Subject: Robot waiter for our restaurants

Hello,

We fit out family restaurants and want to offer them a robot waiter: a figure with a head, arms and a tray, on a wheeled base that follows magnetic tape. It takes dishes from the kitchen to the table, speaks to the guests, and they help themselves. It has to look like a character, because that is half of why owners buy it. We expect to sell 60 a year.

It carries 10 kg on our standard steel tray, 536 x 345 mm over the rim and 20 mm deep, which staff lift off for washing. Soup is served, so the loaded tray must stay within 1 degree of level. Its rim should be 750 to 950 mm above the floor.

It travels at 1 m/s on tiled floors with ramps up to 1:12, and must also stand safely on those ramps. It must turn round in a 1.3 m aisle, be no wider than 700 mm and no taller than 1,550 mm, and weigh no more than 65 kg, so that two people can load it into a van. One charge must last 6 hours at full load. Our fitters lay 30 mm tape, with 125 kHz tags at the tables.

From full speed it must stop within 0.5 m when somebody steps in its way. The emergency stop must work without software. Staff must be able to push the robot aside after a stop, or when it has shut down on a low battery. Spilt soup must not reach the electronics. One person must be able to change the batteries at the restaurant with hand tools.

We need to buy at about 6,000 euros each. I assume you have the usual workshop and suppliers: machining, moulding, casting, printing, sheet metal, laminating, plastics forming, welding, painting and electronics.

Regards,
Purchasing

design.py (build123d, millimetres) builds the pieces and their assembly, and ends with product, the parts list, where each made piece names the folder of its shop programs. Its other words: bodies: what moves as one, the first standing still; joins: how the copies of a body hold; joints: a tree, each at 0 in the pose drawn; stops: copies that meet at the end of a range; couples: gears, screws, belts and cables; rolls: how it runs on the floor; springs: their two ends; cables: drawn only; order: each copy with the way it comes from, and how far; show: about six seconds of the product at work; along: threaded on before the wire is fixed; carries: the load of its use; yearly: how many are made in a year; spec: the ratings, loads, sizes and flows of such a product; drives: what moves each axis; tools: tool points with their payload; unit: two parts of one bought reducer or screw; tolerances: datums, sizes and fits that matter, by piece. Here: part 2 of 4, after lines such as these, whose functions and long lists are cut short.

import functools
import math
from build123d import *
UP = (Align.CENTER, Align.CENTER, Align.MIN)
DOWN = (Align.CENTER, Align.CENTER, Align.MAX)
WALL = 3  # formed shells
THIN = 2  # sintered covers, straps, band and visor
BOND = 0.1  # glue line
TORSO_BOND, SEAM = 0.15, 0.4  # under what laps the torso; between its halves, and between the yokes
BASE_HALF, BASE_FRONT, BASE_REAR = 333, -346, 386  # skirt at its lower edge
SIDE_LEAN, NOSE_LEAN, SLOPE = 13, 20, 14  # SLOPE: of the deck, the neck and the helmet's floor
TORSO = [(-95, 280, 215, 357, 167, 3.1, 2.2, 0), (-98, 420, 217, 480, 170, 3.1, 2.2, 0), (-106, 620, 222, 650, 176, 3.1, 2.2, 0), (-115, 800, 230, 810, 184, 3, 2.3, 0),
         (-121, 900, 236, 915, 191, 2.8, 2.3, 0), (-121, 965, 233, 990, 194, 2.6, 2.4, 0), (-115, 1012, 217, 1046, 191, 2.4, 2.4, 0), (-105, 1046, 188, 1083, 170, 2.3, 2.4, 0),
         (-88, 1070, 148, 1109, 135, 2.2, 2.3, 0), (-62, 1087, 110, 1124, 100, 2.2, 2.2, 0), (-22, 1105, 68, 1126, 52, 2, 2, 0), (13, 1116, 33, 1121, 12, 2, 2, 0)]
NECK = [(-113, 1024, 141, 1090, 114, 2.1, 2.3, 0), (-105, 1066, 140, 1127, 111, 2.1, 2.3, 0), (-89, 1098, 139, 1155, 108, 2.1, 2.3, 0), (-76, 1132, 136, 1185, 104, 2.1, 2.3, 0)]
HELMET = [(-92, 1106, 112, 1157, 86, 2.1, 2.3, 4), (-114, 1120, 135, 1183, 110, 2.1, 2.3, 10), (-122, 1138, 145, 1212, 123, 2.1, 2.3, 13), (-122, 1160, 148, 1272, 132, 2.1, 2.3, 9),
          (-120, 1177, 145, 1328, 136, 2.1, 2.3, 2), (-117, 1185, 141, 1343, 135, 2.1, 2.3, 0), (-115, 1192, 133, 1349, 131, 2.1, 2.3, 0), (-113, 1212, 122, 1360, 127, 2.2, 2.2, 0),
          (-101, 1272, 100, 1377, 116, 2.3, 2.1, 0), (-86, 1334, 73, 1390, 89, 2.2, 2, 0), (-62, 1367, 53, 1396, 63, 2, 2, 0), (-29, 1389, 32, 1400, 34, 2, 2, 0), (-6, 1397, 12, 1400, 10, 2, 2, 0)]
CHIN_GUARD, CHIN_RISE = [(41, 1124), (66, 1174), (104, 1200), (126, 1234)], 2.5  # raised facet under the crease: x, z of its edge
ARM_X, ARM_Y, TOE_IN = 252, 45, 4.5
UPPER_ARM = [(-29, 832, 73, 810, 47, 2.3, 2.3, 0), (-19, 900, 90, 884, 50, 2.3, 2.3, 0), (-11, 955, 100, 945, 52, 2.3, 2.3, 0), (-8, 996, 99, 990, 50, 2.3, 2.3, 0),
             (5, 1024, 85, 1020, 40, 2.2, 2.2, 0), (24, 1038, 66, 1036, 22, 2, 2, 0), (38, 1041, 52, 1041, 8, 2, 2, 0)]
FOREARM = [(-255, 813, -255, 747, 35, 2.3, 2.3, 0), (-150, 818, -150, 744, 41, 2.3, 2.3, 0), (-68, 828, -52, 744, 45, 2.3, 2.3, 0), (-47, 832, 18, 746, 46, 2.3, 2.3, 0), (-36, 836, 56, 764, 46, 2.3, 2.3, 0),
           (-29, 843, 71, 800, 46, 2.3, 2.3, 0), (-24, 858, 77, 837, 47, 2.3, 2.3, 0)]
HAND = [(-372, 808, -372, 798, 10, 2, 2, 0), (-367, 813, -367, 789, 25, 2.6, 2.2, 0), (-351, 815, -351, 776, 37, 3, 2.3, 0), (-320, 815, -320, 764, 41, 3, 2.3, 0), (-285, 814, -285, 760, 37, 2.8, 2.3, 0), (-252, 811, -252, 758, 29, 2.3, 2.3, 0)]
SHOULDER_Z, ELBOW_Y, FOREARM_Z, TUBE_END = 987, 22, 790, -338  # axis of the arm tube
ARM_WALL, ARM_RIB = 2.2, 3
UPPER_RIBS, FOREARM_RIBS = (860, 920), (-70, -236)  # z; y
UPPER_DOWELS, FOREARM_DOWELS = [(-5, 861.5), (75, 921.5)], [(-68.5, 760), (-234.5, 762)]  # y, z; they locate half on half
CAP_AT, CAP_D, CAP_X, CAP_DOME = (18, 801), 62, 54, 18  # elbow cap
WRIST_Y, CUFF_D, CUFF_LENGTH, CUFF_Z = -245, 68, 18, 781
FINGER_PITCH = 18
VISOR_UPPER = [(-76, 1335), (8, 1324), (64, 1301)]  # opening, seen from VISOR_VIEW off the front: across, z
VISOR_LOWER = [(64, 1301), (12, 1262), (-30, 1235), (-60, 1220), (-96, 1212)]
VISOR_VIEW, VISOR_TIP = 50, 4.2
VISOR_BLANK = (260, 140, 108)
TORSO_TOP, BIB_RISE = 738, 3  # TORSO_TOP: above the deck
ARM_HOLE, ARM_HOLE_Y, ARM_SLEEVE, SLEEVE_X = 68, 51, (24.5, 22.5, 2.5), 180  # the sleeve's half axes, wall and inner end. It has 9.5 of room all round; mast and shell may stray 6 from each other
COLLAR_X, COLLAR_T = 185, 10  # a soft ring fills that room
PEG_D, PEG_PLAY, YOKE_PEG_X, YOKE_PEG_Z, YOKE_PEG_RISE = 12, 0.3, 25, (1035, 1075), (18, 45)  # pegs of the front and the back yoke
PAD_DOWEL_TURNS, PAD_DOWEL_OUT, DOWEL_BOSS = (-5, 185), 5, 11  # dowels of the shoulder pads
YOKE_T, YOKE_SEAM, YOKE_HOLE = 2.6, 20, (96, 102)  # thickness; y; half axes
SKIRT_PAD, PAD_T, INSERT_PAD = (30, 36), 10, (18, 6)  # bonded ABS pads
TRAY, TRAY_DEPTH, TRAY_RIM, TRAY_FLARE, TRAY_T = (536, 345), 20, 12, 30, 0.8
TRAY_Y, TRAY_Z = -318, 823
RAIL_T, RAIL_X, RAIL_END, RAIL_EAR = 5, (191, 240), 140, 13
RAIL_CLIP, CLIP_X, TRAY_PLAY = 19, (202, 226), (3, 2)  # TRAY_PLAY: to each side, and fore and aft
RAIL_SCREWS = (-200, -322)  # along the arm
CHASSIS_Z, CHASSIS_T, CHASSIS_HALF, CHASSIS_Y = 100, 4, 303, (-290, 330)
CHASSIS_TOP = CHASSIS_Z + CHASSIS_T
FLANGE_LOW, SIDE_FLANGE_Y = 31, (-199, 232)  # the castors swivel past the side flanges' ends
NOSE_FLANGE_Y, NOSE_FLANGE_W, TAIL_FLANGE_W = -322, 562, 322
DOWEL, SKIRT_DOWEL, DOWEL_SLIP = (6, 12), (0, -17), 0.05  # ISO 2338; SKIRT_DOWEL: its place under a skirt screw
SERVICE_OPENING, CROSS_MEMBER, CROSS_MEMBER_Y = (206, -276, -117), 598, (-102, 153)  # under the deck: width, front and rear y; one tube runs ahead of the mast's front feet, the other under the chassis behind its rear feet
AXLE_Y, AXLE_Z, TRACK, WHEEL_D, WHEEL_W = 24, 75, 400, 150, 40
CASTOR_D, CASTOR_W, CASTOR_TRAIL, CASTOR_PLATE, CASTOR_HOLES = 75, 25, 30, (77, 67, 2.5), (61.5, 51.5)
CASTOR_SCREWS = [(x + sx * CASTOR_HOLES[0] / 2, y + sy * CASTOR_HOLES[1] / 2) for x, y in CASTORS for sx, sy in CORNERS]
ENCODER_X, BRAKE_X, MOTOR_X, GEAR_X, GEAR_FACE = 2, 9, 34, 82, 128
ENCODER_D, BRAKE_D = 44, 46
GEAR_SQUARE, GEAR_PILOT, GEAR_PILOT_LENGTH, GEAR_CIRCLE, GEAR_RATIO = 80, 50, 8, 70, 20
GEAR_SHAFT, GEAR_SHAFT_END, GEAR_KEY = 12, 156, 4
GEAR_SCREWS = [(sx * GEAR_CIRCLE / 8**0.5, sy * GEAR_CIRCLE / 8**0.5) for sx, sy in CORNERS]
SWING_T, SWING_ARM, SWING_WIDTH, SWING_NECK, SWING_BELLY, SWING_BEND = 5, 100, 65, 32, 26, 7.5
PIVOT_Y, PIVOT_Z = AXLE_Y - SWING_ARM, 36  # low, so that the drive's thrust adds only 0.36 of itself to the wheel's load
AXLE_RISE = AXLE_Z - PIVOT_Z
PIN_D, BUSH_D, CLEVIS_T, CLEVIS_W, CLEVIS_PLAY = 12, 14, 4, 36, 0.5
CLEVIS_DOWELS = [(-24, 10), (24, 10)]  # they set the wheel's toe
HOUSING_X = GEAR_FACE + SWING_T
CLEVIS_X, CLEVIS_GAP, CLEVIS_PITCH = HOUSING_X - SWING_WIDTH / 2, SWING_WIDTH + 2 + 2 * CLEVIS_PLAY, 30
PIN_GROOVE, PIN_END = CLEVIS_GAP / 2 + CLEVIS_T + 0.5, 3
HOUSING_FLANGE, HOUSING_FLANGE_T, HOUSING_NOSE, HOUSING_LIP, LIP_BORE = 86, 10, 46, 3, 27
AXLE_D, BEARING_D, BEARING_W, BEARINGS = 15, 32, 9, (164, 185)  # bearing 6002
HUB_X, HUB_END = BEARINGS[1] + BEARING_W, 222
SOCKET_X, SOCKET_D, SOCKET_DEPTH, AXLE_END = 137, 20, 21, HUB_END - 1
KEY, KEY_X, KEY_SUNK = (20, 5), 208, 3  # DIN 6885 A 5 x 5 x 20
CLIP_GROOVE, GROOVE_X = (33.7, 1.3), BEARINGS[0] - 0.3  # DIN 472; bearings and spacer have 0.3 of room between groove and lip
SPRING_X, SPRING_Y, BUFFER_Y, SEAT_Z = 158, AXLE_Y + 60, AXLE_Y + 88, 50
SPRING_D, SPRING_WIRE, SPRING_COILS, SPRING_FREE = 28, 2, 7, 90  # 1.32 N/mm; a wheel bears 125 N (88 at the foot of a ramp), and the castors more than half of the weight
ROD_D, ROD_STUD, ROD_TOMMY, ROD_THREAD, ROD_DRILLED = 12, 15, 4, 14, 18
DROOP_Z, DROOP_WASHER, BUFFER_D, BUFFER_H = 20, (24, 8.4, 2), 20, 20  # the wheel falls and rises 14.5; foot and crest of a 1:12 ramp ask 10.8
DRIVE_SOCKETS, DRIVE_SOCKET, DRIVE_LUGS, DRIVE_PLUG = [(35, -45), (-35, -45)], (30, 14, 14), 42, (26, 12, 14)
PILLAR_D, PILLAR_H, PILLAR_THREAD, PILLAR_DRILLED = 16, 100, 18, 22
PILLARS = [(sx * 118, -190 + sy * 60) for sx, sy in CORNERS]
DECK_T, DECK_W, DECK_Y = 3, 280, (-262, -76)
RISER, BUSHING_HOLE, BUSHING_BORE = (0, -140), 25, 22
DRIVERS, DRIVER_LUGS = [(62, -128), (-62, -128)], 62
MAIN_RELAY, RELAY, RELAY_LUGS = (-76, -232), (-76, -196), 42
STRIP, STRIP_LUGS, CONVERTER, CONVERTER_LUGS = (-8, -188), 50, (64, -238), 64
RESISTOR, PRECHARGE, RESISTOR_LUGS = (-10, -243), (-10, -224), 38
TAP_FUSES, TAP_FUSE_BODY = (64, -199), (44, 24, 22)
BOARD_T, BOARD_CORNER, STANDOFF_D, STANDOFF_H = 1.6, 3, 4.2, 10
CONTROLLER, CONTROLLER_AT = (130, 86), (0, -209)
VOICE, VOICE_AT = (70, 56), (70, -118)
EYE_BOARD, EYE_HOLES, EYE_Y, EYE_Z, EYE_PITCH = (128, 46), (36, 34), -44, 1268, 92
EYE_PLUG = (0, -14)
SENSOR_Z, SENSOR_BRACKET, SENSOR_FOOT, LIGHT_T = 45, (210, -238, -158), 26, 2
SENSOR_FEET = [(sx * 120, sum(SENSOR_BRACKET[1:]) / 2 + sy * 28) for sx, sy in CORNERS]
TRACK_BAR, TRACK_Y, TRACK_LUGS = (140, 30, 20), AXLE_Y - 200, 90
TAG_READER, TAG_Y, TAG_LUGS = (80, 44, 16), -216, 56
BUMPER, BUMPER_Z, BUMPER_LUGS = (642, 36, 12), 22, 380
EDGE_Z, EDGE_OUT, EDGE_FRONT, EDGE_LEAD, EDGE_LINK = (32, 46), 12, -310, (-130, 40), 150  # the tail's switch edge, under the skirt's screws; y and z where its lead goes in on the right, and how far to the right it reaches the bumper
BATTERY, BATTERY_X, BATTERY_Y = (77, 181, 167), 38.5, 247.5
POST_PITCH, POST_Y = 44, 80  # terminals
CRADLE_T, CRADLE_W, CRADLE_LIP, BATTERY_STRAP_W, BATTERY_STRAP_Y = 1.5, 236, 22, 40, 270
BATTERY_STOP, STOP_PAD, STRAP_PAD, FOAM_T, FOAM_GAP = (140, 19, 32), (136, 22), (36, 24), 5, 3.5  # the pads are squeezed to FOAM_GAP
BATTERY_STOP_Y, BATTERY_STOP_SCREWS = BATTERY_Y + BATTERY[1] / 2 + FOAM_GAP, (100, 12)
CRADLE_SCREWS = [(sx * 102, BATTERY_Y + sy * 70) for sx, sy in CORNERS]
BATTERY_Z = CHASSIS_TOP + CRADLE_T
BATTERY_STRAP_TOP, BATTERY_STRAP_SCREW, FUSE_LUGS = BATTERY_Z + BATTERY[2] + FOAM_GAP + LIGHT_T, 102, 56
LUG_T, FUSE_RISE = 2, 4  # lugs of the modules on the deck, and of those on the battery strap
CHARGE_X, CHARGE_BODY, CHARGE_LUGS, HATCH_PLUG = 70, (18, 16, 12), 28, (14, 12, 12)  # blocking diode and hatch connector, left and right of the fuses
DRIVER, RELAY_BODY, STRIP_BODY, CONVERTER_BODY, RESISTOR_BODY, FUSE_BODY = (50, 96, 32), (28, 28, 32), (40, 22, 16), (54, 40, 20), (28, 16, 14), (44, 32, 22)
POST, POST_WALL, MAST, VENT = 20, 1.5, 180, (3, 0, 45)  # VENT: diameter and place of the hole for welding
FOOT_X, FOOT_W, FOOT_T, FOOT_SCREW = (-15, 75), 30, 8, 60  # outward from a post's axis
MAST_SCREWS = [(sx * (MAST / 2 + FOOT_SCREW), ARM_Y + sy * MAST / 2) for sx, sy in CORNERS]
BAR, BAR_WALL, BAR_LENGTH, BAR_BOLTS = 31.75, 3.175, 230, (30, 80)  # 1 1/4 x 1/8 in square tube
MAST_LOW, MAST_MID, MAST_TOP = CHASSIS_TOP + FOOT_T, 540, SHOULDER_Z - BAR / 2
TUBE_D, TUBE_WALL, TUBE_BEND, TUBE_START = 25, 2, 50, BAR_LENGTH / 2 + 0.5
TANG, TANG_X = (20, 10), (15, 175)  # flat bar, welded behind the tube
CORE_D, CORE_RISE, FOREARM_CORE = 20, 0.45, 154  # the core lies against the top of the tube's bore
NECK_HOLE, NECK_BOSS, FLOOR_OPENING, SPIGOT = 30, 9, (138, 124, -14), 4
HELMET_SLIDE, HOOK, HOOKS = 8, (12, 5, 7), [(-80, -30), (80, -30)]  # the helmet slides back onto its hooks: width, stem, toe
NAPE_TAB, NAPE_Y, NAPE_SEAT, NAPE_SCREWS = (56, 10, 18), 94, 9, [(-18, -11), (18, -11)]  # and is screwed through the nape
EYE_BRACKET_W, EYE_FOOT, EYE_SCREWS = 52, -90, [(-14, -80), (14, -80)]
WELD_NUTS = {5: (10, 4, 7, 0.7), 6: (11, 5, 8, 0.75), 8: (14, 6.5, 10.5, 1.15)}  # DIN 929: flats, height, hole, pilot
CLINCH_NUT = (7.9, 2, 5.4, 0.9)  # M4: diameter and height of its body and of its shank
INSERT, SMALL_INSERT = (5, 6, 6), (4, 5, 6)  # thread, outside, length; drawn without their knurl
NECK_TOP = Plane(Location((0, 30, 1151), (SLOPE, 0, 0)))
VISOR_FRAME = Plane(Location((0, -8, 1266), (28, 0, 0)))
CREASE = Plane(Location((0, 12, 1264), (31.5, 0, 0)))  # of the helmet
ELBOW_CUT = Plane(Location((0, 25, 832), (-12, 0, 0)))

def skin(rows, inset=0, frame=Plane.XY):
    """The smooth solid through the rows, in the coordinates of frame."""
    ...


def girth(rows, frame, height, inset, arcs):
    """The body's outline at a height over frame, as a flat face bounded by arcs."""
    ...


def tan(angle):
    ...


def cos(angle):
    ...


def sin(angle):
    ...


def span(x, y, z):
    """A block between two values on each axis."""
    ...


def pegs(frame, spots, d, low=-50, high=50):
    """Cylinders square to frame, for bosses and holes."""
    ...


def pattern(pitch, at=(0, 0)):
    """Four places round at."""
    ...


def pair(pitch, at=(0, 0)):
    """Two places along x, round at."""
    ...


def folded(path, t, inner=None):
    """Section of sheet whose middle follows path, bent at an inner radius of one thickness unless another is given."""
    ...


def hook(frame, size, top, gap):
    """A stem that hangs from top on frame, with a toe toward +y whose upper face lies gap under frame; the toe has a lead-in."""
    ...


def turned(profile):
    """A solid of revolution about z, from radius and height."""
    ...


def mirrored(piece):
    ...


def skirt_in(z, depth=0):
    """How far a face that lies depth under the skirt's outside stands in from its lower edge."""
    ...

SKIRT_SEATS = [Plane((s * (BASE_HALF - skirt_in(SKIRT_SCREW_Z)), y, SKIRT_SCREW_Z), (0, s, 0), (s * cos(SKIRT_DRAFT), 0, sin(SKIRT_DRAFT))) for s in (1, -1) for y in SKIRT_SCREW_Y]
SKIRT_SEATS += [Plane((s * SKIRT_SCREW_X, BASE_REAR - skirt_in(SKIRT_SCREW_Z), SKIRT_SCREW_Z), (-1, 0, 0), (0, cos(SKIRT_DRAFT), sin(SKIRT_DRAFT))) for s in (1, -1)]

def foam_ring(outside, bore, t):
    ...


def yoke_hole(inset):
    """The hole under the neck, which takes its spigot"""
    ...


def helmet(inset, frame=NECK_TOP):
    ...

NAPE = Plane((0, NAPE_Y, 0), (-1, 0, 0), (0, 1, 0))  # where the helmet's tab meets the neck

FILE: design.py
def make_neck():
    """Bonded on the yokes by its floor, with a spigot in their hole. Slots in its top take the helmet's hooks and tab"""
    seat, width = TORSO_BOND + YOKE_T + BIB_RISE + BOND, NAPE_TAB[0] / 2
    over_torso = lambda height: skin(TORSO, -height, NECK_TOP)
    in_hole = lambda inset: NECK_TOP.location.inverse() * yoke_hole(inset)
    with BuildPart() as neck:
        add(skin(NECK, 0, NECK_TOP))
        add(span((-200, 200), (-200, 200), (-150, 0)), mode=Mode.INTERSECT)
        add((skin(NECK, THIN, NECK_TOP) & span((-200, 200), (-200, 200), (-160, -WALL))) - over_torso(seat + THIN), mode=Mode.SUBTRACT)
        add(over_torso(seat), mode=Mode.SUBTRACT)
        add(neck.solids().sort_by(SortBy.VOLUME)[-1], mode=Mode.REPLACE)
        add((in_hole(PEG_PLAY) & over_torso(seat + 1)) - over_torso(0.5))
        add(in_hole(PEG_PLAY + THIN) & over_torso(seat + THIN + 1), mode=Mode.SUBTRACT)
        add(skin(NECK, 1, NECK_TOP) & span((-width, width), (NAPE_Y + BOND, 150), (-NAPE_TAB[2], -1)))
        add(pegs(Plane.XY, EYE_SCREWS, 13, -NECK_BOSS, -1))
        add(pegs(Plane.XY, EYE_SCREWS, INSERT[1], -15) + pegs(Plane.XY, [(0, 0)], NECK_HOLE, -10), mode=Mode.SUBTRACT)
        add(pegs(NAPE, NAPE_SCREWS, 5.5, -1, 30) + pegs(NAPE, NAPE_SCREWS, 10.5, NAPE_SEAT, 30), mode=Mode.SUBTRACT)
        with BuildSketch():
            for spots, (across_it, along_it, *_), end in ((HOOKS, HOOK, 0.3), ([(0, NAPE_Y)], NAPE_TAB, BOND)):
                with Locations(*[(x, y + end) for x, y in spots]):
                    Rectangle(across_it + 1, along_it + HELMET_SLIDE + 0.8, align=(Align.CENTER, Align.MAX))
        extrude(amount=-WALL, mode=Mode.SUBTRACT)
    return neck.part


VISOR_SIGHTS = [Plane((0, 0, 0), (cos(VISOR_VIEW), side * sin(VISOR_VIEW), 0), (side * sin(VISOR_VIEW), -cos(VISOR_VIEW), 0)) for side in (1, -1)]


@functools.cache
def visor_openings():
    """The left and the right half of the opening, each as seen from its side; they overlap in the middle."""
    with BuildSketch() as opening:
        with BuildLine():
            ThreePointArc(*VISOR_UPPER)
            ThreePointArc(*VISOR_LOWER[:3])
            ThreePointArc(*VISOR_LOWER[2:])
            Line(VISOR_LOWER[-1], VISOR_UPPER[0])
        make_face()
        corners = opening.vertices().sort_by(Axis.X)
        fillet([corners[0], corners[1], corners[-1]], VISOR_TIP)
    return opening.sketch, opening.sketch.mirror(Plane.YZ)


def make_helmet_dome():
    """Above the crease, in its coordinates."""
    with BuildPart() as dome:
        add(helmet(0, CREASE))
        add(span((-200, 200), (-250, 250), (BOND, 250)), mode=Mode.INTERSECT)
        add(helmet(WALL, CREASE), mode=Mode.SUBTRACT)
        for sight, opening in zip(VISOR_SIGHTS, visor_openings()):
            add(Solid.extrude(CREASE.location.inverse() * sight.offset(20).location * opening.face(), (CREASE.location.inverse() * sight.location).z_axis.direction * 150), mode=Mode.SUBTRACT)
    return dome.part


def chin_guard():
    """The raised facet on the chin bar, as a full body."""
    with BuildPart() as part:
        with BuildSketch(Plane.XZ) as outline:
            Polygon(*CHIN_GUARD, *[(-x, z) for x, z in CHIN_GUARD[::-1]], align=None)
            for corners, radius in zip(outline.vertices().group_by(Axis.Y), (8, 30, 60)):
                fillet([outline.vertices().sort_by_distance(corner)[0] for corner in corners], radius)
        extrude(amount=200)
    return helmet(-CHIN_RISE) & NECK_TOP.location.inverse() * part.part


def make_helmet_jaw():
    """Below the crease: chin bar, nape and floor. The dome is bonded on its flange, round a spigot."""
    crease = Plane(NECK_TOP.location.inverse() * CREASE.location)
    below = lambda low, high: span((-200, 200), (-250, 250), (low, 300)) & crease.location * span((-200, 200), (-250, 250), (-300, high))
    with BuildPart() as jaw:
        add(helmet(0))
        add(chin_guard())
        add(below(0, 0), mode=Mode.INTERSECT)
        add(helmet(THIN) & below(THIN, -THIN), mode=Mode.SUBTRACT)
        with BuildSketch(crease.offset(-1)):
            add(girth(HELMET, CREASE, SPIGOT, WALL + 2, 8))
        extrude(amount=SPIGOT + 1)
        with BuildSketch(crease.offset(-THIN - 1)):
            add(girth(HELMET, CREASE, SPIGOT, WALL + 2 + THIN, 8))
        extrude(amount=10, mode=Mode.SUBTRACT)
        add([hook(Plane((x, y, 0)), HOOK, 1, WALL + BOND) for x, y in HOOKS])
        add(span((-NAPE_TAB[0] / 2, NAPE_TAB[0] / 2), (NAPE_Y - NAPE_TAB[1], NAPE_Y), (-NAPE_TAB[2], 6)))
        add(pegs(NAPE, NAPE_SCREWS, INSERT[1], -NAPE_TAB[1], 0), mode=Mode.SUBTRACT)
        with BuildSketch():  # the eye board and its bracket pass here
            with Locations((0, FLOOR_OPENING[2])):
                RectangleRounded(*FLOOR_OPENING[:2], 12)
            with Locations((0, EYE_FOOT - 2)):
                RectangleRounded(EYE_BRACKET_W + 4, 40, 2, align=(Align.CENTER, Align.MIN))
        extrude(amount=10, mode=Mode.SUBTRACT)
    return jaw.part


def make_visor():
    with BuildPart() as visor:
        add(helmet(WALL + BOND, VISOR_FRAME))
        add(span((-VISOR_BLANK[0] / 2, VISOR_BLANK[0] / 2), (-VISOR_BLANK[1], 14), (-4, VISOR_BLANK[2])), mode=Mode.INTERSECT)
        add(helmet(WALL + BOND + THIN, VISOR_FRAME), mode=Mode.SUBTRACT)
    return visor.part


EYES = Plane((0, EYE_Y, EYE_Z), (1, 0, 0), (0, -1, 0))  # underside of the eye board


def make_eye_bracket():
    """Carries the eye board upright behind the visor; its foot points forward, so that a driver reaches the screws"""
    upright = Plane(NECK_TOP.location.inverse() * EYES.offset(LIGHT_T / 2 - STANDOFF_H).location)
    top = upright.from_local_coords((0, EYE_HOLES[1] / 2 + 8, 0))
    heel = top.Y - (top.Z - LIGHT_T / 2) * tan(SLOPE)
    with BuildPart() as bracket:
        with BuildSketch(Plane.YZ):
            add(folded([(EYE_FOOT, LIGHT_T / 2), (heel, LIGHT_T / 2), (top.Y, top.Z)], LIGHT_T))
        extrude(amount=EYE_BRACKET_W / 2, both=True)
        add(pegs(Plane.XY, EYE_SCREWS, 5.5, -1, 3) + pegs(upright, pattern(EYE_HOLES), STANDOFF_D, -3, 3) + pegs(upright, [EYE_PLUG], 18, -3, 3), mode=Mode.SUBTRACT)
    return bracket.part


# ---- Arms, about their own plane

TUBE_SEAT = TUBE_D + 0.3
UPPER_TUBE = Plane((0, ELBOW_Y, FOREARM_Z), (1, 0, 0), (0, ARM_Y - ELBOW_Y, SHOULDER_Z - FOREARM_Z))
RAIL_Z = TRAY_Z - RAIL_T


def side_of(side):
    return span(sorted((side * BOND / 2, side * 100)), (-400, 200), (700, 1100))


def dowel_bosses(spots):
    return pegs(Plane.YZ, spots, DOWEL_BOSS, BOND / 2, DOWEL[1] / 2 + 3)


def dowel_holes(spots):
    return pegs(Plane.YZ, spots, DOWEL[0] + 2 * BOND, 0, DOWEL[1] / 2 + 0.3)


def arm_sleeve(inset):
    """On the right arm, from the torso's hole into the shell."""
    with BuildPart() as sleeve:
        with BuildSketch(Plane((-SLEEVE_X, ARM_HOLE_Y, SHOULDER_Z), (0, 1, 0), (-1, 0, 0))):
            Ellipse(ARM_SLEEVE[0] - inset, ARM_SLEEVE[1] - inset)
        extrude(amount=45)
        if not inset:
            chamfer(sleeve.faces().sort_by(Axis.X)[-1].edges(), 1.2)
    return arm_place(-1).inverse() * sleeve.part


def make_arm_collar():
    """Soft foam, stretched over the sleeve. It shuts the torso's hole and steadies the shell, wherever in the hole the arm comes to lie"""
    return foam_ring(ARM_HOLE, 2 * ARM_SLEEVE[1], COLLAR_T)


def upper_arm_half(inner):
    """The +x half. The one that faces the torso has the sleeve."""
    with BuildPart() as half:
        add(skin(UPPER_ARM))
        split(bisect_by=ELBOW_CUT.offset(0.3))
        add(side_of(1), mode=Mode.INTERSECT)
        if inner:
            add(arm_sleeve(0))
        add(skin(UPPER_ARM, ARM_WALL).cut(*[span((-80, 80), (-60, 140), (z, z + ARM_RIB)) for z in UPPER_RIBS]), mode=Mode.SUBTRACT)
        add(pegs(UPPER_TUBE, [(0, 0)], TUBE_SEAT, 40, 145), mode=Mode.SUBTRACT)
        add(dowel_bosses(UPPER_DOWELS))
        add(dowel_holes(UPPER_DOWELS), mode=Mode.SUBTRACT)
        if inner:
            add(arm_sleeve(ARM_SLEEVE[2]), mode=Mode.SUBTRACT)
    return half.part


@functools.cache
def make_upper_arm_outer_left():
    return upper_arm_half(False)


def make_upper_arm_outer_right():
    return mirrored(make_upper_arm_outer_left())


@functools.cache
def make_upper_arm_inner_right():
    return upper_arm_half(True)


def make_upper_arm_inner_left():
    return mirrored(make_upper_arm_inner_right())


def rail_post(y):
    """The boss between arm tube and tray rail"""
    return pegs(Plane.XY, [(0, y)], 14, FOREARM_Z, RAIL_Z)[0]


@functools.cache
def make_forearm_left_half():
    with BuildPart() as cap:
        with Locations(Location((20, *CAP_AT), (0, 90, 0))):
            Cylinder(CAP_D / 2, CAP_X - 20, align=UP)
        fillet(cap.faces().sort_by(Axis.X)[-1].edges(), CAP_DOME)
    with BuildPart() as half:
        add(skin(FOREARM))
        add(cap.part)
        add(ELBOW_CUT.location * span((-80, 80), (-68, 100), (0, 60)), mode=Mode.SUBTRACT)
        add(side_of(1) & span((-100, 100), (WRIST_Y, 200), (700, 900)), mode=Mode.INTERSECT)
        add(skin(FOREARM, ARM_WALL).cut(*[span((-80, 80), (y, y + ARM_RIB), (700, 900)) for y in FOREARM_RIBS]), mode=Mode.SUBTRACT)
        add(rail_post(RAIL_SCREWS[0]) & side_of(1))
        add(pegs(Plane.XZ, [(0, FOREARM_Z)], TUBE_SEAT, 40, 300) + pegs(Plane.XY, [(0, RAIL_SCREWS[0])], 4.5, FOREARM_Z, 900), mode=Mode.SUBTRACT)
        add(dowel_bosses(FOREARM_DOWELS))
        add(dowel_holes(FOREARM_DOWELS), mode=Mode.SUBTRACT)
    return half.part


def make_forearm_right_half():
    return mirrored(make_forearm_left_half())


def make_hand():
    with BuildPart() as hand:
        with Locations(Location((0, WRIST_Y - 0.3, CUFF_Z), (90, 0, 0))):
            Cylinder(CUFF_D / 2, CUFF_LENGTH, align=UP)
        fillet(hand.edges().filter_by(GeomType.CIRCLE), 5)
        add(skin(HAND))
        for k in (-1, 0, 1):  # between the fingers
            add(span((k * FINGER_PITCH - 1.2, k * FINGER_PITCH + 1.2), (-390, -330), (750, 795)) - skin(HAND, 1), mode=Mode.SUBTRACT)
        add(skin(HAND, ARM_WALL + 0.3) - span((-60, 60), (RAIL_SCREWS[1] + 8, RAIL_SCREWS[1] + 8 + ARM_RIB), (700, 900)), mode=Mode.SUBTRACT)
        add(rail_post(RAIL_SCREWS[1]))
        add(pegs(Plane.XZ, [(0, FOREARM_Z)], TUBE_SEAT, 200, 1 - TUBE_END) + pegs(Plane.XY, [(0, RAIL_SCREWS[1])], 4.5, FOREARM_Z, 900), mode=Mode.SUBTRACT)
    return hand.part


def arm_place(side):
    return Pos(side * ARM_X, ARM_Y, 0) * Rot(0, 0, -side * TOE_IN) * Pos(0, -ARM_Y, 0)


def on_arm(side, y, z):
    return (arm_place(side) * Pos(0, y, z)).position


def arm_line(side):
    """Corners of the arm tube's axis."""
    return [Vector(side * TUBE_START, ARM_Y, SHOULDER_Z), on_arm(side, ARM_Y, SHOULDER_Z), on_arm(side, ELBOW_Y, FOREARM_Z), on_arm(side, TUBE_END, FOREARM_Z)]


@functools.cache
def make_arm_tube_left():
    with BuildPart() as tube:
        with BuildLine():
            FilletPolyline(*arm_line(1), radius=TUBE_BEND)
        with BuildSketch(Plane(arm_line(1)[0], z_dir=(1, 0, 0))):
            Circle(TUBE_D / 2)
            Circle(TUBE_D / 2 - TUBE_WALL, mode=Mode.SUBTRACT)
        sweep()
        add(pegs(Plane.XY, [tuple(on_arm(1, y, 0))[:2] for y in RAIL_SCREWS], 4.5, FOREARM_Z, 820), mode=Mode.SUBTRACT)
    return tube.part


def make_arm_tube_right():
    return mirrored(make_arm_tube_left())


TANG_TAPS, FOREARM_TAPS = [(0, x - TANG_X[0]) for x in BAR_BOLTS], [(0, y - TUBE_END) for y in RAIL_SCREWS]


def make_arm_tang():
    """Welded to the tube in a jig that holds its face square to the forearm. Bolted flat in the shoulder bar, it sets the tray level"""
    with BuildPart() as tang:
        Box(*TANG, TANG_X[1] - TANG_X[0], align=UP)
        add(pegs(Plane.XZ, TANG_TAPS, 8), mode=Mode.SUBTRACT)
    return tang.part


def make_forearm_core():
    """Gives the rail's screws a full thread; two of them hold it in place while its glue cures"""
    with BuildPart() as core:
        Cylinder(CORE_D / 2, FOREARM_CORE, align=UP)
        add(pegs(Plane.XZ, FOREARM_TAPS, 4), mode=Mode.SUBTRACT)
    return core.part


TRAY_FLOOR = [size - 2 * TRAY_RIM - 2 * TRAY_DEPTH * tan(TRAY_FLARE) for size in TRAY]


def dish(inset):
    with BuildPart() as part:
        with BuildSketch(Plane.XY.offset(inset)):
            RectangleRounded(*[size - 2 * inset * tan((90 - TRAY_FLARE) / 2) for size in TRAY_FLOOR], 18 - inset)
        extrude(amount=TRAY_DEPTH, taper=-TRAY_FLARE)
        fillet(part.faces().sort_by(Axis.Z)[0].edges(), 7 - inset)
    return part.part


def make_tray():
    with BuildPart() as tray:
        add(dish(0))
        add(dish(TRAY_T), mode=Mode.SUBTRACT)
        with BuildSketch(Plane.XY.offset(TRAY_DEPTH)):
            RectangleRounded(TRAY[0] - 4, TRAY[1] - 4, 24)
            RectangleRounded(TRAY[0] - 2 * TRAY_RIM - 1.6, TRAY[1] - 2 * TRAY_RIM - 1.6, 17.2 + TRAY_DEPTH * tan(TRAY_FLARE), mode=Mode.SUBTRACT)
        extrude(amount=-TRAY_T)
        with BuildPart(mode=Mode.PRIVATE) as rim:  # rolled edge
            with BuildSketch(Plane.XY.offset(TRAY_DEPTH + 0.5)):
                RectangleRounded(*TRAY, 26)
                RectangleRounded(TRAY[0] - 9, TRAY[1] - 9, 21.5, mode=Mode.SUBTRACT)
            extrude(amount=-4.5)
            fillet(rim.faces().filter_by(Axis.Z).edges(), 2)
        add(rim.part)
    return tray.part


@functools.cache
def make_tray_rail_left():
    """Its three clips rise beside the tray's wall"""
    side, end = [size / 2 + play + RAIL_T / 2 * tan((90 - TRAY_FLARE) / 2) for size, play in zip(TRAY_FLOOR, TRAY_PLAY)]
    flare, rise = RAIL_CLIP * sin(TRAY_FLARE), RAIL_CLIP * cos(TRAY_FLARE) - RAIL_T / 2
    screws = [on_arm(1, y, 0) - Vector(0, TRAY_Y, 0) for y in RAIL_SCREWS]
    with BuildPart() as rail:
        with BuildSketch():
            with Locations((sum(RAIL_X) / 2, 0)):
                RectangleRounded(RAIL_X[1] - RAIL_X[0], 2 * RAIL_END, 8)
            with Locations(screws[0]):
                Circle(RAIL_EAR)
        extrude(amount=-RAIL_T)
        with BuildSketch(Plane.YZ.offset(CLIP_X[0])):
            add(folded([(-end - flare, rise), (-end, -RAIL_T / 2), (end, -RAIL_T / 2), (end + flare, rise)], RAIL_T))
        extrude(amount=CLIP_X[1] - CLIP_X[0])
        with BuildSketch(Plane.XZ.offset(-60)):
            add(folded([(RAIL_X[0] + 5, -RAIL_T / 2), (side, -RAIL_T / 2), (side + flare, rise)], RAIL_T))
        extrude(amount=15, both=True)
        with Locations(*screws):
            CounterSinkHole(2.25, 4.5, counter_sink_angle=90)
    return rail.part


def make_tray_rail_right():
    return mirrored(make_tray_rail_left())


# ---- Chassis and drives

SPRING_SPOTS, BUFFER_SPOTS = pair(2 * SPRING_X, (0, SPRING_Y)), pair(2 * SPRING_X, (0, BUFFER_Y))
CLEVIS_SCREWS = [spot for s in (1, -1) for spot in pair(CLEVIS_PITCH, (s * CLEVIS_X, PIVOT_Y))]
DOWEL_SPOTS = [(s * CLEVIS_X + x, PIVOT_Y + y) for s in (1, -1) for x, y in CLEVIS_DOWELS]
FLANGE_DEPTH = WALL + BOND + PAD_T  # of the flanges' outside, under the skirt's
STRAP_SCREWS = pair(2 * BATTERY_STRAP_SCREW, (0, BATTERY_STRAP_Y))
STOP_SCREWS = pair(BATTERY_STOP_SCREWS[0], (0, BATTERY_STOP_Y + BATTERY_STOP_SCREWS[1]))
DRIVE_SOCKET_SCREWS = [spot for at in DRIVE_SOCKETS for spot in pair(DRIVE_LUGS, at)]
CHASSIS_TAPS = SENSOR_FEET + CRADLE_SCREWS + STRAP_SCREWS + STOP_SCREWS + DRIVE_SOCKET_SCREWS  # M4
CHASSIS_NUTS = {8: CASTOR_SCREWS, 6: CLEVIS_SCREWS + BUFFER_SPOTS}
NOSE_FLANGE = Plane((0, NOSE_FLANGE_Y + CHASSIS_T, BUMPER_Z), (-1, 0, 0), (0, 1, 0))  # its rear face

def make_chassis():
    middle, depth = CHASSIS_Z + CHASSIS_T / 2, FLANGE_DEPTH + CHASSIS_T / 2
    side = [(BASE_HALF - skirt_in(z, depth), z) for z in (middle, FLANGE_LOW)]
    tail = [(BASE_REAR - skirt_in(z, depth), z) for z in (middle, FLANGE_LOW)]
    nose = NOSE_FLANGE_Y + CHASSIS_T / 2
    with BuildPart() as chassis:
        with BuildSketch(Plane.XY.offset(CHASSIS_Z)):
            with Locations((0, sum(CHASSIS_Y) / 2)):
                RectangleRounded(2 * CHASSIS_HALF, CHASSIS_Y[1] - CHASSIS_Y[0], 8)
        extrude(amount=CHASSIS_T)
        with BuildSketch(Plane.XZ.offset(-SIDE_FLANGE_Y[1])):
            add(folded([*[(-x, z) for x, z in side[::-1]], *side], CHASSIS_T))
        extrude(amount=SIDE_FLANGE_Y[1] - SIDE_FLANGE_Y[0])
        with BuildSketch(Plane.YZ):
            add(folded([(nose, BUMPER_Z - BUMPER[2] / 2 - 2), (nose, middle), (-200, middle)], CHASSIS_T))
        extrude(amount=NOSE_FLANGE_W / 2, both=True)
        with BuildSketch(Plane.YZ):
            add(folded([(300, middle), *tail], CHASSIS_T))
        extrude(amount=TAIL_FLANGE_W / 2, both=True)
        with BuildSketch(Plane.XY.offset(CHASSIS_Z)):
            with Locations((0, AXLE_Y - 2)):  # room for gearmotors, housings and wheels, which swing forward as they rise
                RectangleRounded(2 * (HOUSING_X + 18), GEAR_SQUARE + 24, 6)
                Rectangle(TRACK, HOUSING_NOSE + 16)
                with Locations(*pair(TRACK + 71)):  # lightened out to the side flanges
                    RectangleRounded(WHEEL_W + 83, WHEEL_D + 18, 6)
            with Locations((0, SERVICE_OPENING[1])):  # the power modules are changed through here
                RectangleRounded(SERVICE_OPENING[0], SERVICE_OPENING[2] - SERVICE_OPENING[1], 10, align=(Align.CENTER, Align.MIN))
            with Locations((0, BATTERY_Y)):  # lightening
                RectangleRounded(130, 130, 20)
            with Locations(*pair(370, (0, 195))):
                RectangleRounded(64, 64, 20)
        extrude(amount=CHASSIS_T, mode=Mode.SUBTRACT)
        with BuildSketch(NOSE_FLANGE):
            with Locations((0, 34)):
                RectangleRounded(350, 36, 12)
        extrude(amount=-CHASSIS_T, mode=Mode.SUBTRACT)
        for d, spots in [*[(WELD_NUTS[size][2], spots) for size, spots in CHASSIS_NUTS.items()], (4, CHASSIS_TAPS), (DOWEL[0], DOWEL_SPOTS), (10.5, MAST_SCREWS), (9, PILLARS), (8.4, SPRING_SPOTS)]:
            add(pegs(Plane.XY, spots, d, CHASSIS_Z - 1, CHASSIS_TOP + 1), mode=Mode.SUBTRACT)
        add(pegs(NOSE_FLANGE, pair(BUMPER_LUGS), 4.5, -5, 1) + pegs(NOSE_FLANGE, [(0, 0), (EDGE_LINK, 0)], 7, -5, 1), mode=Mode.SUBTRACT)
        add(pegs(Plane.YZ, [EDGE_LEAD], 8, -BASE_HALF - 5, 40 - BASE_HALF), mode=Mode.SUBTRACT)
        add([pegs(seat, [(0, 0)], WELD_NUTS[5][2], -20, 0)[0] for seat in SKIRT_SEATS], mode=Mode.SUBTRACT)
        add([pegs(seat, [SKIRT_DOWEL], DOWEL[0], -20, 0)[0] for seat in SKIRT_SEATS[:4]], mode=Mode.SUBTRACT)
    return chassis.part


def make_cross_member():
    """Stitch-welded across the chassis: one on it, behind the service opening, and one under it, behind the mast."""
    return square_tube(POST, POST_WALL, CROSS_MEMBER)


def make_clevis():
    """Carries the pivot pin, which lies on its x axis."""
    leg, crown = (CLEVIS_GAP + CLEVIS_T) / 2, CHASSIS_Z - PIVOT_Z - CLEVIS_T / 2
    with BuildPart() as clevis:
        with BuildSketch(Plane.XZ):
            add(folded([(-leg, -16), (-leg, crown), (leg, crown), (leg, -16)], CLEVIS_T))
        extrude(amount=CLEVIS_W / 2, both=True)
        fillet(clevis.edges().filter_by(Axis.X).group_by(Axis.Z)[0], 10)
        add(pegs(Plane.YZ, [(0, 0)], PIN_D) + pegs(Plane.XY, pair(CLEVIS_PITCH), 6.6, 10, 80) + pegs(Plane.XY, CLEVIS_DOWELS, DOWEL[0] + DOWEL_SLIP, 10, 80), mode=Mode.SUBTRACT)
    return clevis.part


@functools.cache
def make_swing_bracket_left():
    """Its x axis is the pivot's. The web carries the drive; the tail's foot takes the spring and the buffer."""
    web, ear = GEAR_FACE + SWING_T / 2, HOUSING_X - SWING_WIDTH + SWING_T / 2
    seat, tail = SEAT_Z - PIVOT_Z - SWING_T / 2, (SPRING_Y - PIVOT_Y - 15, BUFFER_Y - PIVOT_Y + 14)
    heel = seat + SWING_T / 2 + SWING_BEND
    with BuildPart() as bracket:
        with BuildSketch():
            add(folded([(web, 16), (web, -22.5), (ear, -22.5), (ear, 16)], SWING_T, SWING_BEND))
        extrude(amount=SWING_NECK / 2, both=True)
        with BuildSketch(Plane.YZ.offset(GEAR_FACE)):
            with Locations((SWING_ARM, AXLE_RISE)):
                Circle(HOUSING_FLANGE / 2)
            Polygon((-10, SWING_NECK / 2), (-10, -SWING_NECK / 2), (16, -SWING_NECK / 2), (SWING_ARM, AXLE_RISE - HOUSING_FLANGE / 2), (SWING_ARM - 30, AXLE_RISE + 15), (0, SWING_BELLY), align=None)
            Polygon((SWING_ARM, heel), (tail[1], heel), (tail[1], heel + 2 * SWING_T), (SWING_ARM, AXLE_RISE + 10), align=None)
        extrude(amount=SWING_T)
        with BuildSketch(Plane.XZ.offset(-tail[1])):
            add(folded([(web, heel + 2 * SWING_T), (web, seat), (SPRING_X + 17, seat)], SWING_T, SWING_BEND))
        extrude(amount=tail[1] - tail[0])
        with BuildSketch(Plane.XY.offset(seat)):
            with Locations((SPRING_X, SPRING_Y - PIVOT_Y + 2)):
                SlotOverall(ROD_D + 8, ROD_D + 3, rotation=90)
        extrude(amount=SWING_T, both=True, mode=Mode.SUBTRACT)
        add(pegs(Plane.YZ, [(0, 0)], BUSH_D, 0, 140) + pegs(Plane.YZ, [(SWING_ARM, AXLE_RISE)], GEAR_PILOT + 0.6, 0, 140), mode=Mode.SUBTRACT)
        add(pegs(Plane.YZ, [(SWING_ARM + y, AXLE_RISE + z) for y, z in GEAR_SCREWS], 6.6, 0, 140), mode=Mode.SUBTRACT)
    return bracket.part


def make_swing_bracket_right():
    return mirrored(make_swing_bracket_left())


PIN_PROFILE = [(PIN_D / 2 - 0.015, PIN_GROOVE), (5.75, PIN_GROOVE), (5.75, PIN_GROOVE + 1.1), (PIN_D / 2 - 0.015, PIN_GROOVE + 1.1),  # h8; grooves to DIN 471
               (PIN_D / 2 - 0.015, PIN_GROOVE + PIN_END + 0.5), (PIN_D / 2 - 0.515, PIN_GROOVE + PIN_END + 1)]


def make_pivot_pin():
    half = [*PIN_PROFILE, (0, PIN_PROFILE[-1][1])]
    return turned([(r, -z) for r, z in half[::-1]] + half)


ROD_LENGTH = CHASSIS_Z - DROOP_Z
ROD_HOLES = [(0, ROD_LENGTH - 6)]
ROD_PROFILE = [(ROD_D / 2, ROD_LENGTH), (3.1, ROD_LENGTH), (3.1, ROD_LENGTH + 2), (4, ROD_LENGTH + 2), (4, ROD_LENGTH + ROD_STUD - 1), (3, ROD_LENGTH + ROD_STUD)]


def tapped_end(depth, drilled):
    """The profile of a blind M8 hole, from its point to its mouth at height 0."""
    return [(0, drilled + 3.4 * tan(20)), (3.4, drilled), (3.4, depth), (4, depth), (4, 0)]


def make_spring_rod():
    """Guides the spring. Its stud goes through the chassis; its lower end is tapped for the flat screw that holds the droop washer. A cross hole holds it while they are tightened."""
    with BuildPart() as rod:
        add(turned([*tapped_end(ROD_THREAD, ROD_DRILLED), (ROD_D / 2, 0), *ROD_PROFILE, (0, ROD_LENGTH + ROD_STUD)]))
        add(pegs(Plane.XZ, ROD_HOLES, ROD_TOMMY), mode=Mode.SUBTRACT)
    return rod.part


def make_spring():
    with BuildPart() as spring:
        Cylinder(SPRING_D / 2, CHASSIS_Z - SEAT_Z, align=UP)
        Hole(SPRING_D / 2 - SPRING_WIRE)
    return spring.part


HOUSING_END, PILOT_FLOOR = HUB_X + HOUSING_LIP, GEAR_FACE + GEAR_PILOT_LENGTH + 1


def make_bearing_housing():
    groove = GROOVE_X - CLIP_GROOVE[1]
    with BuildPart() as housing:
        add(turned([(GEAR_PILOT / 2 + 0.5, HOUSING_X), (HOUSING_FLANGE / 2, HOUSING_X), (HOUSING_FLANGE / 2, HOUSING_X + HOUSING_FLANGE_T), (HOUSING_NOSE / 2, HOUSING_X + HOUSING_FLANGE_T),
                    (HOUSING_NOSE / 2, HOUSING_END - 1), (HOUSING_NOSE / 2 - 1, HOUSING_END), (LIP_BORE / 2, HOUSING_END), (LIP_BORE / 2, HUB_X), (BEARING_D / 2, HUB_X), (BEARING_D / 2, GROOVE_X),
                    (CLIP_GROOVE[0] / 2, GROOVE_X), (CLIP_GROOVE[0] / 2, groove), (BEARING_D / 2, groove), (BEARING_D / 2, PILOT_FLOOR + 1), (BEARING_D / 2 + 1, PILOT_FLOOR),
                    (GEAR_PILOT / 2, PILOT_FLOOR), (GEAR_PILOT / 2, HOUSING_X + 0.5)]))
        add(pegs(Plane.XY, GEAR_SCREWS, 6.6, HOUSING_X - 1, HOUSING_X + 20), mode=Mode.SUBTRACT)
    return housing.part


AXLE_THREAD, AXLE_DRILLED, SOCKET_SLOT = 15, 19, 18
AXLE_PROFILE = [(AXLE_D / 2 - 0.51, AXLE_END), (AXLE_D / 2 - 0.01, AXLE_END - 0.5), (AXLE_D / 2 - 0.01, HUB_X + 1), (AXLE_D / 2, HUB_X + 0.5), (AXLE_D / 2, BEARINGS[0]), (SOCKET_D / 2, BEARINGS[0]), (SOCKET_D / 2, SOCKET_X)]


def make_axle():
    """A keyed socket for the gearhead's shaft, two bearing seats and the wheel's keyed seat."""
    with BuildPart() as axle:
        add(turned([(0, AXLE_END - AXLE_DRILLED - 1.26), (2.1, AXLE_END - AXLE_DRILLED), (2.1, AXLE_END - AXLE_THREAD), (2.5, AXLE_END - AXLE_THREAD), (2.5, AXLE_END), *AXLE_PROFILE,
                    (GEAR_SHAFT / 2 + 0.5, SOCKET_X), (GEAR_SHAFT / 2, SOCKET_X + 0.5), (GEAR_SHAFT / 2, SOCKET_X + SOCKET_DEPTH), (0, SOCKET_X + SOCKET_DEPTH)]))
        with BuildSketch(Plane.XZ.offset(KEY_SUNK - AXLE_D / 2)):
            with Locations((0, KEY_X)):
                SlotOverall(*KEY, rotation=90)
        extrude(amount=-10, mode=Mode.SUBTRACT)
        with BuildSketch(Plane.XZ.offset(-GEAR_KEY)):
            with Locations((0, SOCKET_X)):
                SlotOverall(2 * SOCKET_SLOT, GEAR_KEY, rotation=90)
        extrude(amount=-10, mode=Mode.SUBTRACT)
    return axle.part


SPACER = (19, AXLE_D + 0.2, BEARINGS[1] - BEARINGS[0] - BEARING_W)


def make_bearing_spacer():
    with BuildPart() as spacer:
        Cylinder(SPACER[0] / 2, SPACER[2], align=UP)
        Hole(SPACER[1] / 2)
    return spacer.part


# ---- Deck, brackets and boards


def make_pillar():
    """M8 at both ends."""
    end = [*tapped_end(PILLAR_THREAD, PILLAR_DRILLED), (PILLAR_D / 2 - 0.5, 0), (PILLAR_D / 2, 0.5)]
    return turned(end + [(r, PILLAR_H - z) for r, z in end[::-1]])


MODULES = [(DRIVER_LUGS, DRIVERS), (RELAY_LUGS, [MAIN_RELAY, RELAY]), (STRIP_LUGS, [STRIP]), (CONVERTER_LUGS, [CONVERTER]), (RESISTOR_LUGS, [RESISTOR, PRECHARGE]), (FUSE_LUGS, [TAP_FUSES])]
MODULE_SCREWS = [spot for lugs, cases in MODULES for at in cases for spot in pair(lugs, at)]
CONTROLLER_HOLES, VOICE_HOLES = [size - 9 for size in CONTROLLER], [size - 9 for size in VOICE]
STANDOFFS = pattern(CONTROLLER_HOLES, CONTROLLER_AT) + pattern(VOICE_HOLES, VOICE_AT)


def make_deck():
    """Clinch nuts hold the power modules under it, so that each is unscrewed by itself from below."""
    with BuildPart() as plate:
        with BuildSketch():
            with Locations((0, sum(DECK_Y) / 2)):
                RectangleRounded(DECK_W, DECK_Y[1] - DECK_Y[0], 10)
        extrude(amount=-DECK_T)
        for d, spots in ((9, PILLARS), (BUSHING_HOLE, [RISER]), (CLINCH_NUT[2], MODULE_SCREWS), (STANDOFF_D, STANDOFFS)):
            add(pegs(Plane.XY, spots, d), mode=Mode.SUBTRACT)
    return plate.part


def hat_line(width, rise, reach):
    """The middle of a top hat's sheet, with its feet at height 0."""
    return [(-reach, 0), (-width / 2, 0), (-width / 2, rise), (width / 2, rise), (width / 2, 0), (reach, 0)]


SENSOR_SCREWS = pair(TRACK_LUGS, (0, TRACK_Y)) + pair(TAG_LUGS, (0, TAG_Y))


def make_sensor_bracket():
    """Aluminium, so that it leaves the tape's field alone."""
    with BuildPart() as bracket:
        with BuildSketch(Plane.XZ.offset(-SENSOR_BRACKET[2])):
            with Locations((0, CHASSIS_Z - SENSOR_Z - LIGHT_T / 2)):
                add(folded(hat_line(SENSOR_BRACKET[0], SENSOR_Z + LIGHT_T - CHASSIS_Z, SENSOR_BRACKET[0] / 2 + SENSOR_FOOT), LIGHT_T))
        extrude(amount=SENSOR_BRACKET[2] - SENSOR_BRACKET[1])
        add(pegs(Plane.XY, SENSOR_FEET, 4.8, 40, 70) + pegs(Plane.XY, SENSOR_SCREWS, 4.5, -1, 10) + pegs(Plane.XY, [(0, TRACK_Y), (0, TAG_Y)], 12, -1, 10), mode=Mode.SUBTRACT)
    return bracket.part


def make_battery_cradle():
    """The batteries slide forward on it, up to its lip."""
    lip = (BATTERY[1] + CRADLE_T) / 2
    with BuildPart() as cradle:
        with BuildSketch(Plane.YZ):
            add(folded([(-lip, CRADLE_LIP), (-lip, CRADLE_T / 2), (BATTERY[1] / 2, CRADLE_T / 2)], CRADLE_T))
        extrude(amount=CRADLE_W / 2, both=True)
        add(pegs(Plane.XY, [(x, y - BATTERY_Y) for x, y in CRADLE_SCREWS + STRAP_SCREWS], 5), mode=Mode.SUBTRACT)
    return cradle.part


BATTERY_HAT = (2 * (BATTERY_X + FOAM_GAP) + BATTERY[0] + LIGHT_T, BATTERY_STRAP_TOP - BATTERY_Z - LIGHT_T, BATTERY_STRAP_SCREW + 11)
STRAP_TOP_SCREWS = pair(FUSE_LUGS) + pattern((2 * CHARGE_X, CHARGE_LUGS))


def make_battery_strap():
    """A padded hoop that the batteries slide through; it carries the fuses, the blocking diode and the hatch's connector."""
    with BuildPart() as strap:
        with BuildSketch(Plane.XZ):
            with Locations((0, LIGHT_T / 2)):
                add(folded(hat_line(*BATTERY_HAT), LIGHT_T))
        extrude(amount=BATTERY_STRAP_W / 2, both=True)
        add(pegs(Plane.XY, pair(2 * BATTERY_STRAP_SCREW), 5, -1, 5) + pegs(Plane.XY, STRAP_TOP_SCREWS, 4.5, 150, 200), mode=Mode.SUBTRACT)
    return strap.part


def make_battery_stop():
    """Presses the batteries forward through its pad; the slots set the squeeze."""
    width, reach, height = BATTERY_STOP
    with BuildPart() as stop:
        with BuildSketch(Plane.YZ):
            add(folded([(LIGHT_T / 2, height), (LIGHT_T / 2, LIGHT_T / 2), (reach, LIGHT_T / 2)], LIGHT_T))
        extrude(amount=width / 2, both=True)
        with BuildSketch():
            with Locations(*pair(BATTERY_STOP_SCREWS[0], (0, BATTERY_STOP_SCREWS[1]))):
                SlotOverall(7.5, 4.5, rotation=90)
        extrude(amount=LIGHT_T, mode=Mode.SUBTRACT)
    return stop.part


def foam_pad(size):
    with BuildPart() as pad:
        with BuildSketch():
            RectangleRounded(*size, 2)
        extrude(amount=-FOAM_T)
    return pad.part


def make_battery_pad():
    return foam_pad(STOP_PAD)


def make_strap_pad():
    return foam_pad(STRAP_PAD)


def board(size, holes):
    with BuildPart() as part:
        with BuildSketch():
            RectangleRounded(*size, BOARD_CORNER)
            with Locations(*pattern(holes)):
                Circle(1.6, mode=Mode.SUBTRACT)
        extrude(amount=BOARD_T)
    return part.part


def make_controller_board():
    return board(CONTROLLER, CONTROLLER_HOLES)


def make_voice_board():
    return board(VOICE, VOICE_HOLES)


def make_eye_board():
    return board(EYE_BOARD, EYE_HOLES)


# ---- Mast, one weldment


def square_tube(size, wall, length):
    with BuildPart() as tube:
        with BuildSketch():
            RectangleRounded(size, size, wall + 0.5)
            RectangleRounded(size - 2 * wall, size - 2 * wall, 0.5, mode=Mode.SUBTRACT)
        extrude(amount=length)
    return tube.part


def make_mast_foot():
    """Tapped M8, and screwed from under the chassis."""
    with BuildPart() as foot:
        with BuildSketch():
            with Locations((sum(FOOT_X) / 2, 0)):
                RectangleRounded(FOOT_X[1] - FOOT_X[0], FOOT_W, 5)
            with Locations((FOOT_SCREW, 0)):
                Circle(4, mode=Mode.SUBTRACT)
        extrude(amount=FOOT_T)
    return foot.part


def make_mast_post():
    return square_tube(POST, POST_WALL, MAST_TOP - MAST_LOW)


def make_mast_rail():
    with BuildPart() as rail:
        add(square_tube(POST, POST_WALL, MAST - POST))
        add(pegs(Plane.YZ, [VENT[1:]], VENT[0], 0, POST), mode=Mode.SUBTRACT)
    return rail.part


BAR_HOLES = [(0, BAR_LENGTH / 2 + s * x) for s in (1, -1) for x in BAR_BOLTS]


def make_shoulder_bar():
    """The arms' tangs enter its ends with room all round, and are bolted against its rear wall."""
    with BuildPart() as bar:
        add(square_tube(BAR, BAR_WALL, BAR_LENGTH))
        add(pegs(Plane.YZ, BAR_HOLES, 8.5, 0), mode=Mode.SUBTRACT)
    return bar.part


# ---- Bought units


def tube(outside, bore, low, high):
    return turned([(bore / 2, low), (outside / 2, low), (outside / 2, high), (bore / 2, high)])


def make_encoder():
    radius = ENCODER_D / 2
    return turned([(0, ENCODER_X), (radius - 1, ENCODER_X), (radius, ENCODER_X + 1), (radius, BRAKE_X), (4.1, BRAKE_X), (4.1, ENCODER_X + 3), (0, ENCODER_X + 3)])


def make_motor_brake():
    return tube(BRAKE_D, 8.2, BRAKE_X, MOTOR_X)


def make_motor_stator():
    """With its end shields, and the outlet of its leads on top."""
    with BuildPart() as stator:
        with BuildSketch(Plane.XY.offset(GEAR_X)):
            RectangleRounded(GEAR_SQUARE, GEAR_SQUARE, 12)
        extrude(amount=-8)
        add(turned([(0, MOTOR_X), (35, MOTOR_X), (38, MOTOR_X + 3), (38, GEAR_X), (0, GEAR_X)]))
        add(span((-9, 9), (30, 42), (MOTOR_X + 8, MOTOR_X + 26)))
        add(pegs(Plane.XY, [(0, 0)], 36.8, MOTOR_X + 7.8, GEAR_X - 7.8) + pegs(Plane.XY, [(0, 0)], 8.1, 0, GEAR_X), mode=Mode.SUBTRACT)
    return stator.part


def make_motor_rotor():
    """Its shaft ends in the sun pinion."""
    return turned([(0, ENCODER_X + 4), (4, ENCODER_X + 4), (4, MOTOR_X + 8), (18, MOTOR_X + 8), (18, GEAR_X - 8), (4, GEAR_X - 8), (4, GEAR_X + 18), (0, GEAR_X + 18)])


def make_gearbox_housing():
    with BuildPart() as housing:
        with BuildSketch(Plane.XY.offset(GEAR_X)):
            RectangleRounded(GEAR_SQUARE, GEAR_SQUARE, 12)
        extrude(amount=GEAR_FACE - GEAR_X)
        add(turned([(0, GEAR_FACE), (GEAR_PILOT / 2 - 0.02, GEAR_FACE), (GEAR_PILOT / 2 - 0.02, GEAR_FACE + GEAR_PILOT_LENGTH), (0, GEAR_FACE + GEAR_PILOT_LENGTH)]))
        add(pegs(Plane.XY, [(0, 0)], 56.4, GEAR_X, GEAR_FACE - 19.8) + pegs(Plane.XY, [(0, 0)], GEAR_SHAFT + 0.1, GEAR_X, GEAR_SHAFT_END), mode=Mode.SUBTRACT)
        add(pegs(Plane.XY, GEAR_SCREWS, 6, GEAR_FACE - 14, GEAR_FACE), mode=Mode.SUBTRACT)
    return housing.part


def make_gearbox_output():
    """Planet carrier and keyed shaft."""
    with BuildPart() as output:
        add(turned([(0, GEAR_X + 19), (5, GEAR_X + 19), (5, GEAR_X + 0.2), (28, GEAR_X + 0.2), (28, GEAR_FACE - 20), (GEAR_SHAFT / 2 - 0.01, GEAR_FACE - 20),
                    (GEAR_SHAFT / 2 - 0.01, GEAR_SHAFT_END - 0.5), (GEAR_SHAFT / 2 - 0.51, GEAR_SHAFT_END), (0, GEAR_SHAFT_END)]))
        with BuildSketch(Plane.XZ):
            with Locations((0, SOCKET_X + 9.5)):
                SlotOverall(16, GEAR_KEY - 0.02, rotation=90)
        extrude(amount=-GEAR_SHAFT / 2 - 1.5)
    return output.part


def make_wheel_centre():
    inner, outer, rim = (TRACK - WHEEL_W) / 2, (TRACK + WHEEL_W) / 2, WHEEL_D / 2 - 12
    with BuildPart() as centre:
        add(turned([(AXLE_D / 2, HUB_X), (10, HUB_X), (10, HUB_X + 5), (17, HUB_X + 5), (19, outer - 17), (rim - 6, outer - 17), (rim - 5, inner), (rim, inner), (rim, outer), (rim - 5, outer),
                    (rim - 6, outer - 9), (19, outer - 9), (17, HUB_END), (AXLE_D / 2, HUB_END)]))
        add(span((-KEY[1] / 2, KEY[1] / 2), (0, AXLE_D / 2 + 2.3), (HUB_X, HUB_END)), mode=Mode.SUBTRACT)  # DIN 6885
        with Locations((0, 0, outer - 13)), PolarLocations(38, 6):
            Cylinder(11, 10, mode=Mode.SUBTRACT)
    return centre.part


def make_wheel_tread():
    with BuildPart() as tread:
        add(tube(WHEEL_D, WHEEL_D - 24, (TRACK - WHEEL_W) / 2, (TRACK + WHEEL_W) / 2))
        fillet(tread.edges().filter_by(GeomType.CIRCLE).group_by(SortBy.RADIUS)[-1], 5)
    return tread.part


def make_castor_plate():
    with BuildPart() as plate:
        with BuildSketch():
            RectangleRounded(*CASTOR_PLATE[:2], 6)
            with Locations(*pattern(CASTOR_HOLES)):
                Circle(4.1, mode=Mode.SUBTRACT)
        extrude(amount=-CASTOR_PLATE[2])
        add(turned([(0, -2), (18, -2), (23, -6.55), (5, -6.55), (5, -14.2), (7.4, -14.2), (4.8, -16.6), (0, -16.6)]))  # upper race and king pin
    return plate.part


CASTOR_AXLE = Plane((0, CASTOR_TRAIL, CASTOR_D / 2 - CHASSIS_Z), (0, 1, 0), (1, 0, 0))


def make_castor_fork():
    with BuildPart() as fork:
        with BuildSketch(Plane.XZ):
            add(folded([(-17.25, -90), (-17.25, -12.75), (17.25, -12.75), (17.25, -90)], CASTOR_PLATE[2]))
        extrude(amount=CASTOR_D, both=True)
        with BuildSketch(Plane.YZ):
            Polygon((-25, -11.5), (-25, -20.5), (CASTOR_TRAIL - 7, CASTOR_AXLE.origin.Z - 8), (CASTOR_TRAIL + 10, CASTOR_AXLE.origin.Z + 2), (25, -11.5), align=None)
            with Locations((CASTOR_TRAIL, CASTOR_AXLE.origin.Z)):
                Circle(10.8)
        extrude(amount=CASTOR_D, both=True, mode=Mode.INTERSECT)
        add(turned([(0, -11.5), (25, -11.5), (23, -7), (0, -7)]))  # lower race
        add(pegs(Plane.XY, [(0, 0)], 10.2, -20, 0), mode=Mode.SUBTRACT)
        add(pegs(CASTOR_AXLE, [(0, 0)], 8, -24, 24))
        with BuildSketch(CASTOR_AXLE.offset(18.5), CASTOR_AXLE.offset(-23.5)):  # bolt head and nut
            RegularPolygon(6.5, 6, major_radius=False)
        extrude(amount=5)
    return fork.part


def make_castor_wheel():
    half = [(4.1, 15.8), (9, 15.8), (9, 5), (25, 5), (25, CASTOR_W / 2), (CASTOR_D / 2, CASTOR_W / 2)]
    with BuildPart() as wheel:
        add(turned(half + [(r, -z) for r, z in half[::-1]]))
        fillet(wheel.edges().filter_by(GeomType.CIRCLE).group_by(SortBy.RADIUS)[-1], 4)
    return wheel.part


def make_buffer():
    return turned([(0, -BUFFER_H), (BUFFER_D / 2 - 1, -BUFFER_H), (BUFFER_D / 2, 1 - BUFFER_H), (BUFFER_D / 2, 0), (3, 0), (3, 10), (0, 10)])


def make_battery():
    with BuildPart() as battery:
        Box(*BATTERY, align=UP)
        fillet(battery.edges().filter_by(Axis.Z), 3)
        chamfer(battery.faces().filter_by(Axis.Z).edges(), 2)
        with Locations(*[(x, y, BATTERY[2]) for x, y in pair(POST_PITCH, (0, POST_Y))]):
            Box(22, 22, 12, align=DOWN, mode=Mode.SUBTRACT)
            Cylinder(6, 12, align=DOWN)
    return battery.part


def module(body, lugs, lug_t=LUG_T):
    """A case with a lug for an M4 screw on each side."""
    with BuildPart() as case:
        Box(*body, align=UP)
        fillet(case.edges().filter_by(Axis.Z), 2)
        with BuildSketch():
            RectangleRounded(lugs + 10, body[1] - 4, 4)
            with Locations(*pair(lugs)):
                Circle(2.25, mode=Mode.SUBTRACT)
        extrude(amount=lug_t)
    return case.part


def make_motor_driver():
    with BuildPart() as driver:
        add(module(DRIVER, DRIVER_LUGS))
        with Locations((0, 0, DRIVER[2])), GridLocations(6, 0, 7, 1):  # cooling fins
            Box(4, DRIVER[1], 7, align=DOWN, mode=Mode.SUBTRACT)
    return driver.part


def make_relay():
    return module(RELAY_BODY, RELAY_LUGS)


def make_terminal_strip():
    with BuildPart() as strip:
        add(module(STRIP_BODY, STRIP_LUGS))
        with Locations((0, 0, STRIP_BODY[2])), GridLocations(9, 11, 4, 2):
            Cylinder(3, 3, align=DOWN, mode=Mode.SUBTRACT)
    return strip.part


def make_converter():
    return module(CONVERTER_BODY, CONVERTER_LUGS)


def make_resistor():
    return module(RESISTOR_BODY, RESISTOR_LUGS)


def fuse_holder(body, ways, lug_t):
    with BuildPart() as holder:
        add(module(body, FUSE_LUGS, lug_t))
        with Locations((0, 0, body[2])), GridLocations(0, 10, 1, ways):
            Box(19, 5, 6, align=UP)
    return holder.part


def make_fuse_holder():
    return fuse_holder(FUSE_BODY, 3, FUSE_RISE)


def make_tap_fuse_holder():
    return fuse_holder(TAP_FUSE_BODY, 2, LUG_T)


def make_charge_diode():
    return module(CHARGE_BODY, CHARGE_LUGS, FUSE_RISE)


def lug_socket(body, lugs, lug_t, plug):
    with BuildPart() as socket:
        add(module(body, lugs, lug_t))
        with Locations((0, 0, body[2])):
            Box(plug[0] - 1.8, plug[1] - 1.8, 8, align=DOWN, mode=Mode.SUBTRACT)
    return socket.part


def latching_plug(size):
    with BuildPart() as plug:
        Box(*size, align=UP)
        Box(size[0] - 2, size[1] - 2, 7.8, align=DOWN)
        add(span((-3, 3), (size[1] / 2, size[1] / 2 + 2), (1, 10)))  # latch
    return plug.part


def make_hatch_socket():
    return lug_socket(CHARGE_BODY, CHARGE_LUGS, FUSE_RISE, HATCH_PLUG)


def make_hatch_plug():
    return latching_plug(HATCH_PLUG)


def make_drive_socket():
    return lug_socket(DRIVE_SOCKET, DRIVE_LUGS, LUG_T, DRIVE_PLUG)


def make_drive_plug():
    return latching_plug(DRIVE_PLUG)
